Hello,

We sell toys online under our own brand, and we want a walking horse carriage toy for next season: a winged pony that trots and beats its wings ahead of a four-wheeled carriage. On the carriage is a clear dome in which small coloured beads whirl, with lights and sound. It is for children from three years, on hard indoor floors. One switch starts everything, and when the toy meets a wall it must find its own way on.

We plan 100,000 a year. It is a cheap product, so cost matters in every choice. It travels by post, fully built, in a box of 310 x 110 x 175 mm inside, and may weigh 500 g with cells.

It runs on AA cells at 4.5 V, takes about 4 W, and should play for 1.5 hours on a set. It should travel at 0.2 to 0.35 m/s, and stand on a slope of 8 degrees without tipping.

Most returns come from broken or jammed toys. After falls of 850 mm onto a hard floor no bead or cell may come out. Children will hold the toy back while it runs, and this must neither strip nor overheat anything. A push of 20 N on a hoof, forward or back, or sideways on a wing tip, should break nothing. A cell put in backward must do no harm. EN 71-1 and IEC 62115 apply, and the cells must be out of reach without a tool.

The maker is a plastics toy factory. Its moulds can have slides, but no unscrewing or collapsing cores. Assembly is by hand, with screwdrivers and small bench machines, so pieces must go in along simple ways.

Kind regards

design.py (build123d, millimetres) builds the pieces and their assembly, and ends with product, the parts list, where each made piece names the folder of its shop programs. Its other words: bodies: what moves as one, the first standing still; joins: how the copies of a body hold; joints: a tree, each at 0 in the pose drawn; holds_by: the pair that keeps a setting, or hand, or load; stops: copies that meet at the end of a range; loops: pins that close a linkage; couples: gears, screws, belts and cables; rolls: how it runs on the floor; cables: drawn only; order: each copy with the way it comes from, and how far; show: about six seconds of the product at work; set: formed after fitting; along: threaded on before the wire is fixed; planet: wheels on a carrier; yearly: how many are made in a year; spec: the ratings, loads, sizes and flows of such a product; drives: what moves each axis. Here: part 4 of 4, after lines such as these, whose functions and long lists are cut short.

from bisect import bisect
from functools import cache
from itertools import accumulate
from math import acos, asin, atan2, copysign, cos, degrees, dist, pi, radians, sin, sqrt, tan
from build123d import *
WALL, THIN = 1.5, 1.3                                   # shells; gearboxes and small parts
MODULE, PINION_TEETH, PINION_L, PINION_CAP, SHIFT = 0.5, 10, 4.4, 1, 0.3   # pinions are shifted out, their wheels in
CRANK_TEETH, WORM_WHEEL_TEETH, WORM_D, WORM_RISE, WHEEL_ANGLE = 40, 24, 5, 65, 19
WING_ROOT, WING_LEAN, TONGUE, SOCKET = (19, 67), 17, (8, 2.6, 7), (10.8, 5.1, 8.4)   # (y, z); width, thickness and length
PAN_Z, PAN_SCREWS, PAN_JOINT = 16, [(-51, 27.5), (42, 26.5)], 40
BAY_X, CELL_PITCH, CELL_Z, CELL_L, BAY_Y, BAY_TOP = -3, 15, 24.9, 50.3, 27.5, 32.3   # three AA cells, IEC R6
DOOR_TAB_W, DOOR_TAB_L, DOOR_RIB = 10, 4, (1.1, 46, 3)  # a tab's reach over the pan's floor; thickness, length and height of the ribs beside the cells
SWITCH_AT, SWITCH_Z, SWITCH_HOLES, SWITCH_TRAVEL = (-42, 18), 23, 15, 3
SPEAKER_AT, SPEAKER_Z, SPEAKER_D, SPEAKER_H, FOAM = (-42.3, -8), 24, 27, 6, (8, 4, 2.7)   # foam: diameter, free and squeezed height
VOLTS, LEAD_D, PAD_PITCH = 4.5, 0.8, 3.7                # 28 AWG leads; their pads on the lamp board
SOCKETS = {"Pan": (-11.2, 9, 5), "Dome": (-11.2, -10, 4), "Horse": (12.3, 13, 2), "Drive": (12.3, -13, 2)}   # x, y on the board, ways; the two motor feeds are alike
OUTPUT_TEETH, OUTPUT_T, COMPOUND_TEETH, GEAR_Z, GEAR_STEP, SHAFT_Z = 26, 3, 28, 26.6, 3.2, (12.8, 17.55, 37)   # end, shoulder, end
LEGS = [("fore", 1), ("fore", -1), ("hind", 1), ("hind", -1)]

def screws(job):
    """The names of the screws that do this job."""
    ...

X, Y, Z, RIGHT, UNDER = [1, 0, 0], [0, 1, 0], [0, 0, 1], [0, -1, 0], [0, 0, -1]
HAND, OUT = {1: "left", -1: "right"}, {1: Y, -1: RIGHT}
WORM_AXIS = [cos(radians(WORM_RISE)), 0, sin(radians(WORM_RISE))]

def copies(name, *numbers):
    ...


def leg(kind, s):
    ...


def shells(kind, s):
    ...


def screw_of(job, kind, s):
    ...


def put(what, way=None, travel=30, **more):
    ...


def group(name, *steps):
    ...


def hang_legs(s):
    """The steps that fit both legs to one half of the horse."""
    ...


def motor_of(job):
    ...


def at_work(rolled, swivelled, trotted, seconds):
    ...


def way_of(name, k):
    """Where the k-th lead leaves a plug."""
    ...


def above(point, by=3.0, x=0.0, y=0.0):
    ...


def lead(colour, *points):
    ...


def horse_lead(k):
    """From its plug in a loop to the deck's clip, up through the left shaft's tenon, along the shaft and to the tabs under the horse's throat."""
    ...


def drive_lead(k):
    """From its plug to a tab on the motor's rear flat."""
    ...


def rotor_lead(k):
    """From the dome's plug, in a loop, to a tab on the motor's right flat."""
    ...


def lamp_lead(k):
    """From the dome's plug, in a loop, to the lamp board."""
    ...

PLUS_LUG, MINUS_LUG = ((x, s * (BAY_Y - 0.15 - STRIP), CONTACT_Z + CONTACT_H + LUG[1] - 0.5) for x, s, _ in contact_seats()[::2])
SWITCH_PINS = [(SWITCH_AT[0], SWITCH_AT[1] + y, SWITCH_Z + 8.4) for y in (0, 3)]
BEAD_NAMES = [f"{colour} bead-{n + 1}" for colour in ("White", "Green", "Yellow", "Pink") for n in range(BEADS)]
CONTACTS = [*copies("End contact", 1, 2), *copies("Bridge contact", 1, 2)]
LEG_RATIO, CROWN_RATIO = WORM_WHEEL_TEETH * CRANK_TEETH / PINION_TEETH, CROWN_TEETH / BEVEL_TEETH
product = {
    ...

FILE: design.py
    "couples": [
        {"follows": "swivel", "drive": "drive axle", "ratio": CROWN_RATIO, "between": ["Bevel pinion-1", "Crown gear-1"], "planet": True},
        {"follows": "second gear", "drive": "swivel shaft", "ratio": -OUTPUT_TEETH / PINION_TEETH, "between": ["Compound gear-2", "Output gear-1"]},
        {"follows": "first gear", "drive": "second gear", "ratio": -COMPOUND_TEETH / PINION_TEETH, "between": ["Compound gear-1", "Compound gear-2"]},
        {"follows": "drive armature", "drive": "first gear", "ratio": -COMPOUND_TEETH / PINION_TEETH, "between": ["Pinion-1", "Compound gear-1"]},
        {"follows": "worm wheel", "drive": "worm", "ratio": 1 / WORM_WHEEL_TEETH, "between": ["Worm wheel-1", "Worm-1"]},
        {"follows": "crank", "drive": "worm wheel", "ratio": -PINION_TEETH / CRANK_TEETH, "between": ["Crank gear-1", "Worm wheel-1"]},
    ],
    # each motor gives 0.7 mN m at 0.25 A and 3.8 stalled at 1.1 A; a spur stage passes 0.9 of it, and 12 ohms lie before the rotor's motor
    "drives": [
        {"joint": "swivel shaft", "by": motor_of("Drive"), "rated": 0.01, "peak": 0.055, "speed": 2650},
        {"joint": "worm", "by": motor_of("Leg"), "rated": 0.0007, "peak": 0.0038, "speed": 54000},
        {"joint": "rotor", "by": motor_of("Rotor"), "rated": 0.0004, "peak": 0.0008, "speed": 27000},
    ],
    "rolls": {"along": X, "wheels": [["rear axle", "Wheel-1"], ["front axle", "Wheel-3"], ["drive axle", "Tyre-1"]], "driven_by": "drive axle"},
    # One rail: three AA cells, 4.5 V, 0.9 A running, 1.7 A at switch-on. Ribs keep a reversed cell off its contact. Plus goes through the
    # slide switch, the only stop, and the pan's plug to the sound board's 1.1 A resettable fuse; minus goes straight to that plug.
    # The drive motor and the leg motor (0.25 A each; the latter through the left shaft) each have a plug and a resettable fuse of their
    # own, which holds 0.35 A and trips at 0.7, under their 0.8 A when stalled. The dome's plug feeds the rotor motor (0.17 A, 0.28 stalled,
    # through a resistor) and, from a transistor that flashes it, the lamp board (0.05 A). Another transistor drives the speaker (0.22 A
    # peak) through the pan's plug. There are no brakes, encoders or sensors. The leads to the top lie in loops inside the body, long
    # enough to be plugged in with the top lying beside the pan.
    "cables": [
        lead("red", PLUS_LUG, above(PLUS_LUG, 3, -2, -1), (-32, 21, 40), above(SWITCH_PINS[0], 4, 1), SWITCH_PINS[0]),
        lead("red", SWITCH_PINS[1], above(SWITCH_PINS[1], 5, 1), (-31, 17, 43), (-25, 14, 47.5), above(way_of("Pan", 0), 3.5, -2.5), way_of("Pan", 0)),
        lead("black", MINUS_LUG, above(MINUS_LUG, 4, -1, 1.5), (-2, -20, 45.5), (-11, 0, 47), above(way_of("Pan", 1), 3.5, 2.5, -1), way_of("Pan", 1)),
        *(run(k) for run in (drive_lead, rotor_lead, lamp_lead, horse_lead) for k in (0, 1)),
        *(lead("yellow", way_of("Pan", 3 + k), above(way_of("Pan", 3 + k), 3.5, -2.5), (-25, 4 - 2 * k, 47.5), (-30, -2 - 3 * k, 41), (-33, -7 - 4 * k, 32),
               (-33, -8 - 4 * k, SPEAKER_Z + 2.9)) for k in (0, 1)),
    ],
    "order": [
        group("leg motor", put(motor_of("Leg")), put("Worm-1", [-v for v in WORM_AXIS], 12)),
        group("crankshaft", put("Crank-2"), put("Crankshaft-1", Y, 10)),
        group("leg gearbox", put("Leg gearbox right-1"), put("Gear pin-3", Y, 20), put("@crankshaft", RIGHT),
              *(put(part, Y) for part in ("Clutch disc-1", "Crank gear-1", "Worm wheel-1", "Clutch spring-1", "Eccentric-1", "Yoke-1", "@leg motor", "Leg gearbox left-1", "Crank-1")),
              put(screws("box"), RIGHT), *(step for n, s in ((1, 1), (2, -1)) for step in (put(f"Wing holder-{n}", OUT[s], 20), put(f"Wing pin-{n}", X, 14)))),
        *(group(leg(kind, s), put(shells(kind, s)[0]), put(shells(kind, s)[1], OUT[-s], 15), put(screw_of("legs", kind, s), OUT[-s], 15)) for kind, s in LEGS),
        # the horse's leads are laid into the open shaft before its cover is staked; their bare ends then go in with the shaft,
        # and are soldered to the motor's tabs while the horse is still open
        group("left shaft", put("Shaft left-1"), put("Wire cover-1", RIGHT, 10)),
        group("right side", put("Horse right-1"), *hang_legs(-1)),
        # the halves close with the cranks upright and the legs on their stops, so that the pointed crank pins find the slots
        group("horse", put("Horse left-1"), *hang_legs(1), put("@left shaft", Y, 15), put(screws("hitch")[0], Y, 15), put("@leg gearbox", RIGHT, 45),
              put(["Mane left-1", "Tail-1", "Plume-1"], RIGHT), put("Mane right-1", RIGHT), put("@right side", RIGHT), put(screws("horse"), RIGHT),
              put("Saddle-1", path=[[0, 0, 5], [-12, 0, 25], [0, 0, 50]]), put("Shaft right-1", RIGHT, 15), put(screws("hitch")[1], RIGHT, 15)),
        group("chamber", put("Chamber floor-1"), put(motor_of("Rotor"), UNDER), put("Lamp board-1", UNDER), put("Motor strap-1", UNDER), put(screws("lamps"), UNDER), put("Rotor-1", Z, 15)),
        group("dome", put("Dome-1"), put(BEAD_NAMES, UNDER, 75), put("@chamber", UNDER, 35)),
        group("body", put("Body left-1"), put("@dome", RIGHT, 75), put("Body right-1", RIGHT, 55), put(screws("hull"), RIGHT, 60)),
        group("top", put("Deck-1"), put("Ornament-1", Y, 10), put("Ornament-2", RIGHT, 10), put("@body", Z), put(screws("pads"), UNDER, 40),
              put("@horse", Z, 60), put(screws("feet"), UNDER)),
        *(group(f"wheel {n}", put(f"Wheel-{n}"), put(f"Hub cap-{n}", Y if n % 2 else RIGHT, 10)) for n in (1, 2, 3, 4)),
        *(group(f"drive wheel {n}", put(f"Drive wheel-{n}"), put(f"Tyre-{n}", way, 8)) for n, way in ((1, Y), (2, RIGHT))),
        group("drive axle", put("Drive axle-1"), put("Crown gear-1", Y, 15), put("@drive wheel 1", Y, 10), put("@drive wheel 2", RIGHT, 10)),
        group("swivel shaft", put("Swivel shaft-1"), put("Bevel pinion-1", UNDER, 10)),
        group("swivel", put("Cage-1"), put("@swivel shaft", UNDER), put("Thrust washer-1", Z, 20)),
        group("board", put("Sound board-1"), put([f"{name} socket-1" for name in SOCKETS], Z, 10)),
        group("lid", put("Drive lid-1"), put(motor_of("Drive"), Z), put("Pinion-1", UNDER, 12)),
        # the output gear is pressed down to its shoulder while the cage is open, with an anvil under the shaft
        group("drive", put("Drive case-1"), put(copies("Gear pin", 1, 2), Z, 15), put("@swivel", UNDER, 20), put("Output gear-1", Z, 15),
              put("@drive axle", UNDER, 20), put("Cage cover-1", UNDER, 15), put(screws("cage"), UNDER, 20), put("Compound gear-2", Z, 15),
              put("Compound gear-1", Z, 15), put("@lid", Z, 15), put(screws("lid"), Z), put("Motor strap-2", Z), put(screws("strap"), Z)),
        put("Underpan-1"), put("Insert-1", UNDER), put(CONTACTS, UNDER), put("@drive", Z, 45), put(screws("case"), Z),
        put(["Switch-1", "Switch knob-1"], Z), put(screws("switch"), Z), put("Speaker-1", Z), put("Foam pad-1", Z), put("@board", Z), put(screws("board"), Z),
        put([f"{name} plug-1" for name in SOCKETS], Z, 10), put("@top", Z, 70), put(screws("pan"), UNDER, 40), put(copies("Axle", 1, 2), Y, 90),
        *(put(f"@wheel {n}", Y if n % 2 else RIGHT, 15) for n in (1, 2, 3, 4)),
        *(put(f"Wing {HAND[s]}-1", [0, s * sin(radians(WING_LEAN)), cos(radians(WING_LEAN))], 20) for s in (1, -1)),
        put(copies("Cell", 1, 2, 3), UNDER), put("Retaining washer-1", UNDER, 15),
        put("Battery door-1", path=[[-DOOR_TAB_L - 0.25, 0, -0.6], [0, 0, -15]], turn={"at": [BAY_X + 1.5 * CELL_PITCH, 0, PAN_Z + WALL], "axis": Y, "angle": -9}), put("Door screw-1", UNDER, 15),
    ],
    "show": [{"move": {"switch": -SWITCH_TRAVEL}, "seconds": 0.2}, {"move": {"switch": 0}, "seconds": 0.3}, {"light": True, "seconds": 0.2},
             at_work(4, 0, 3, 2.4), at_work(4, 1, 5, 1.6), at_work(6, 1, 7, 1.5)],
    "spec": {"size": [276, 95, 158], "grams": 370, "volts": VOLTS, "watts": 4, "run_hours": 1.5},
}
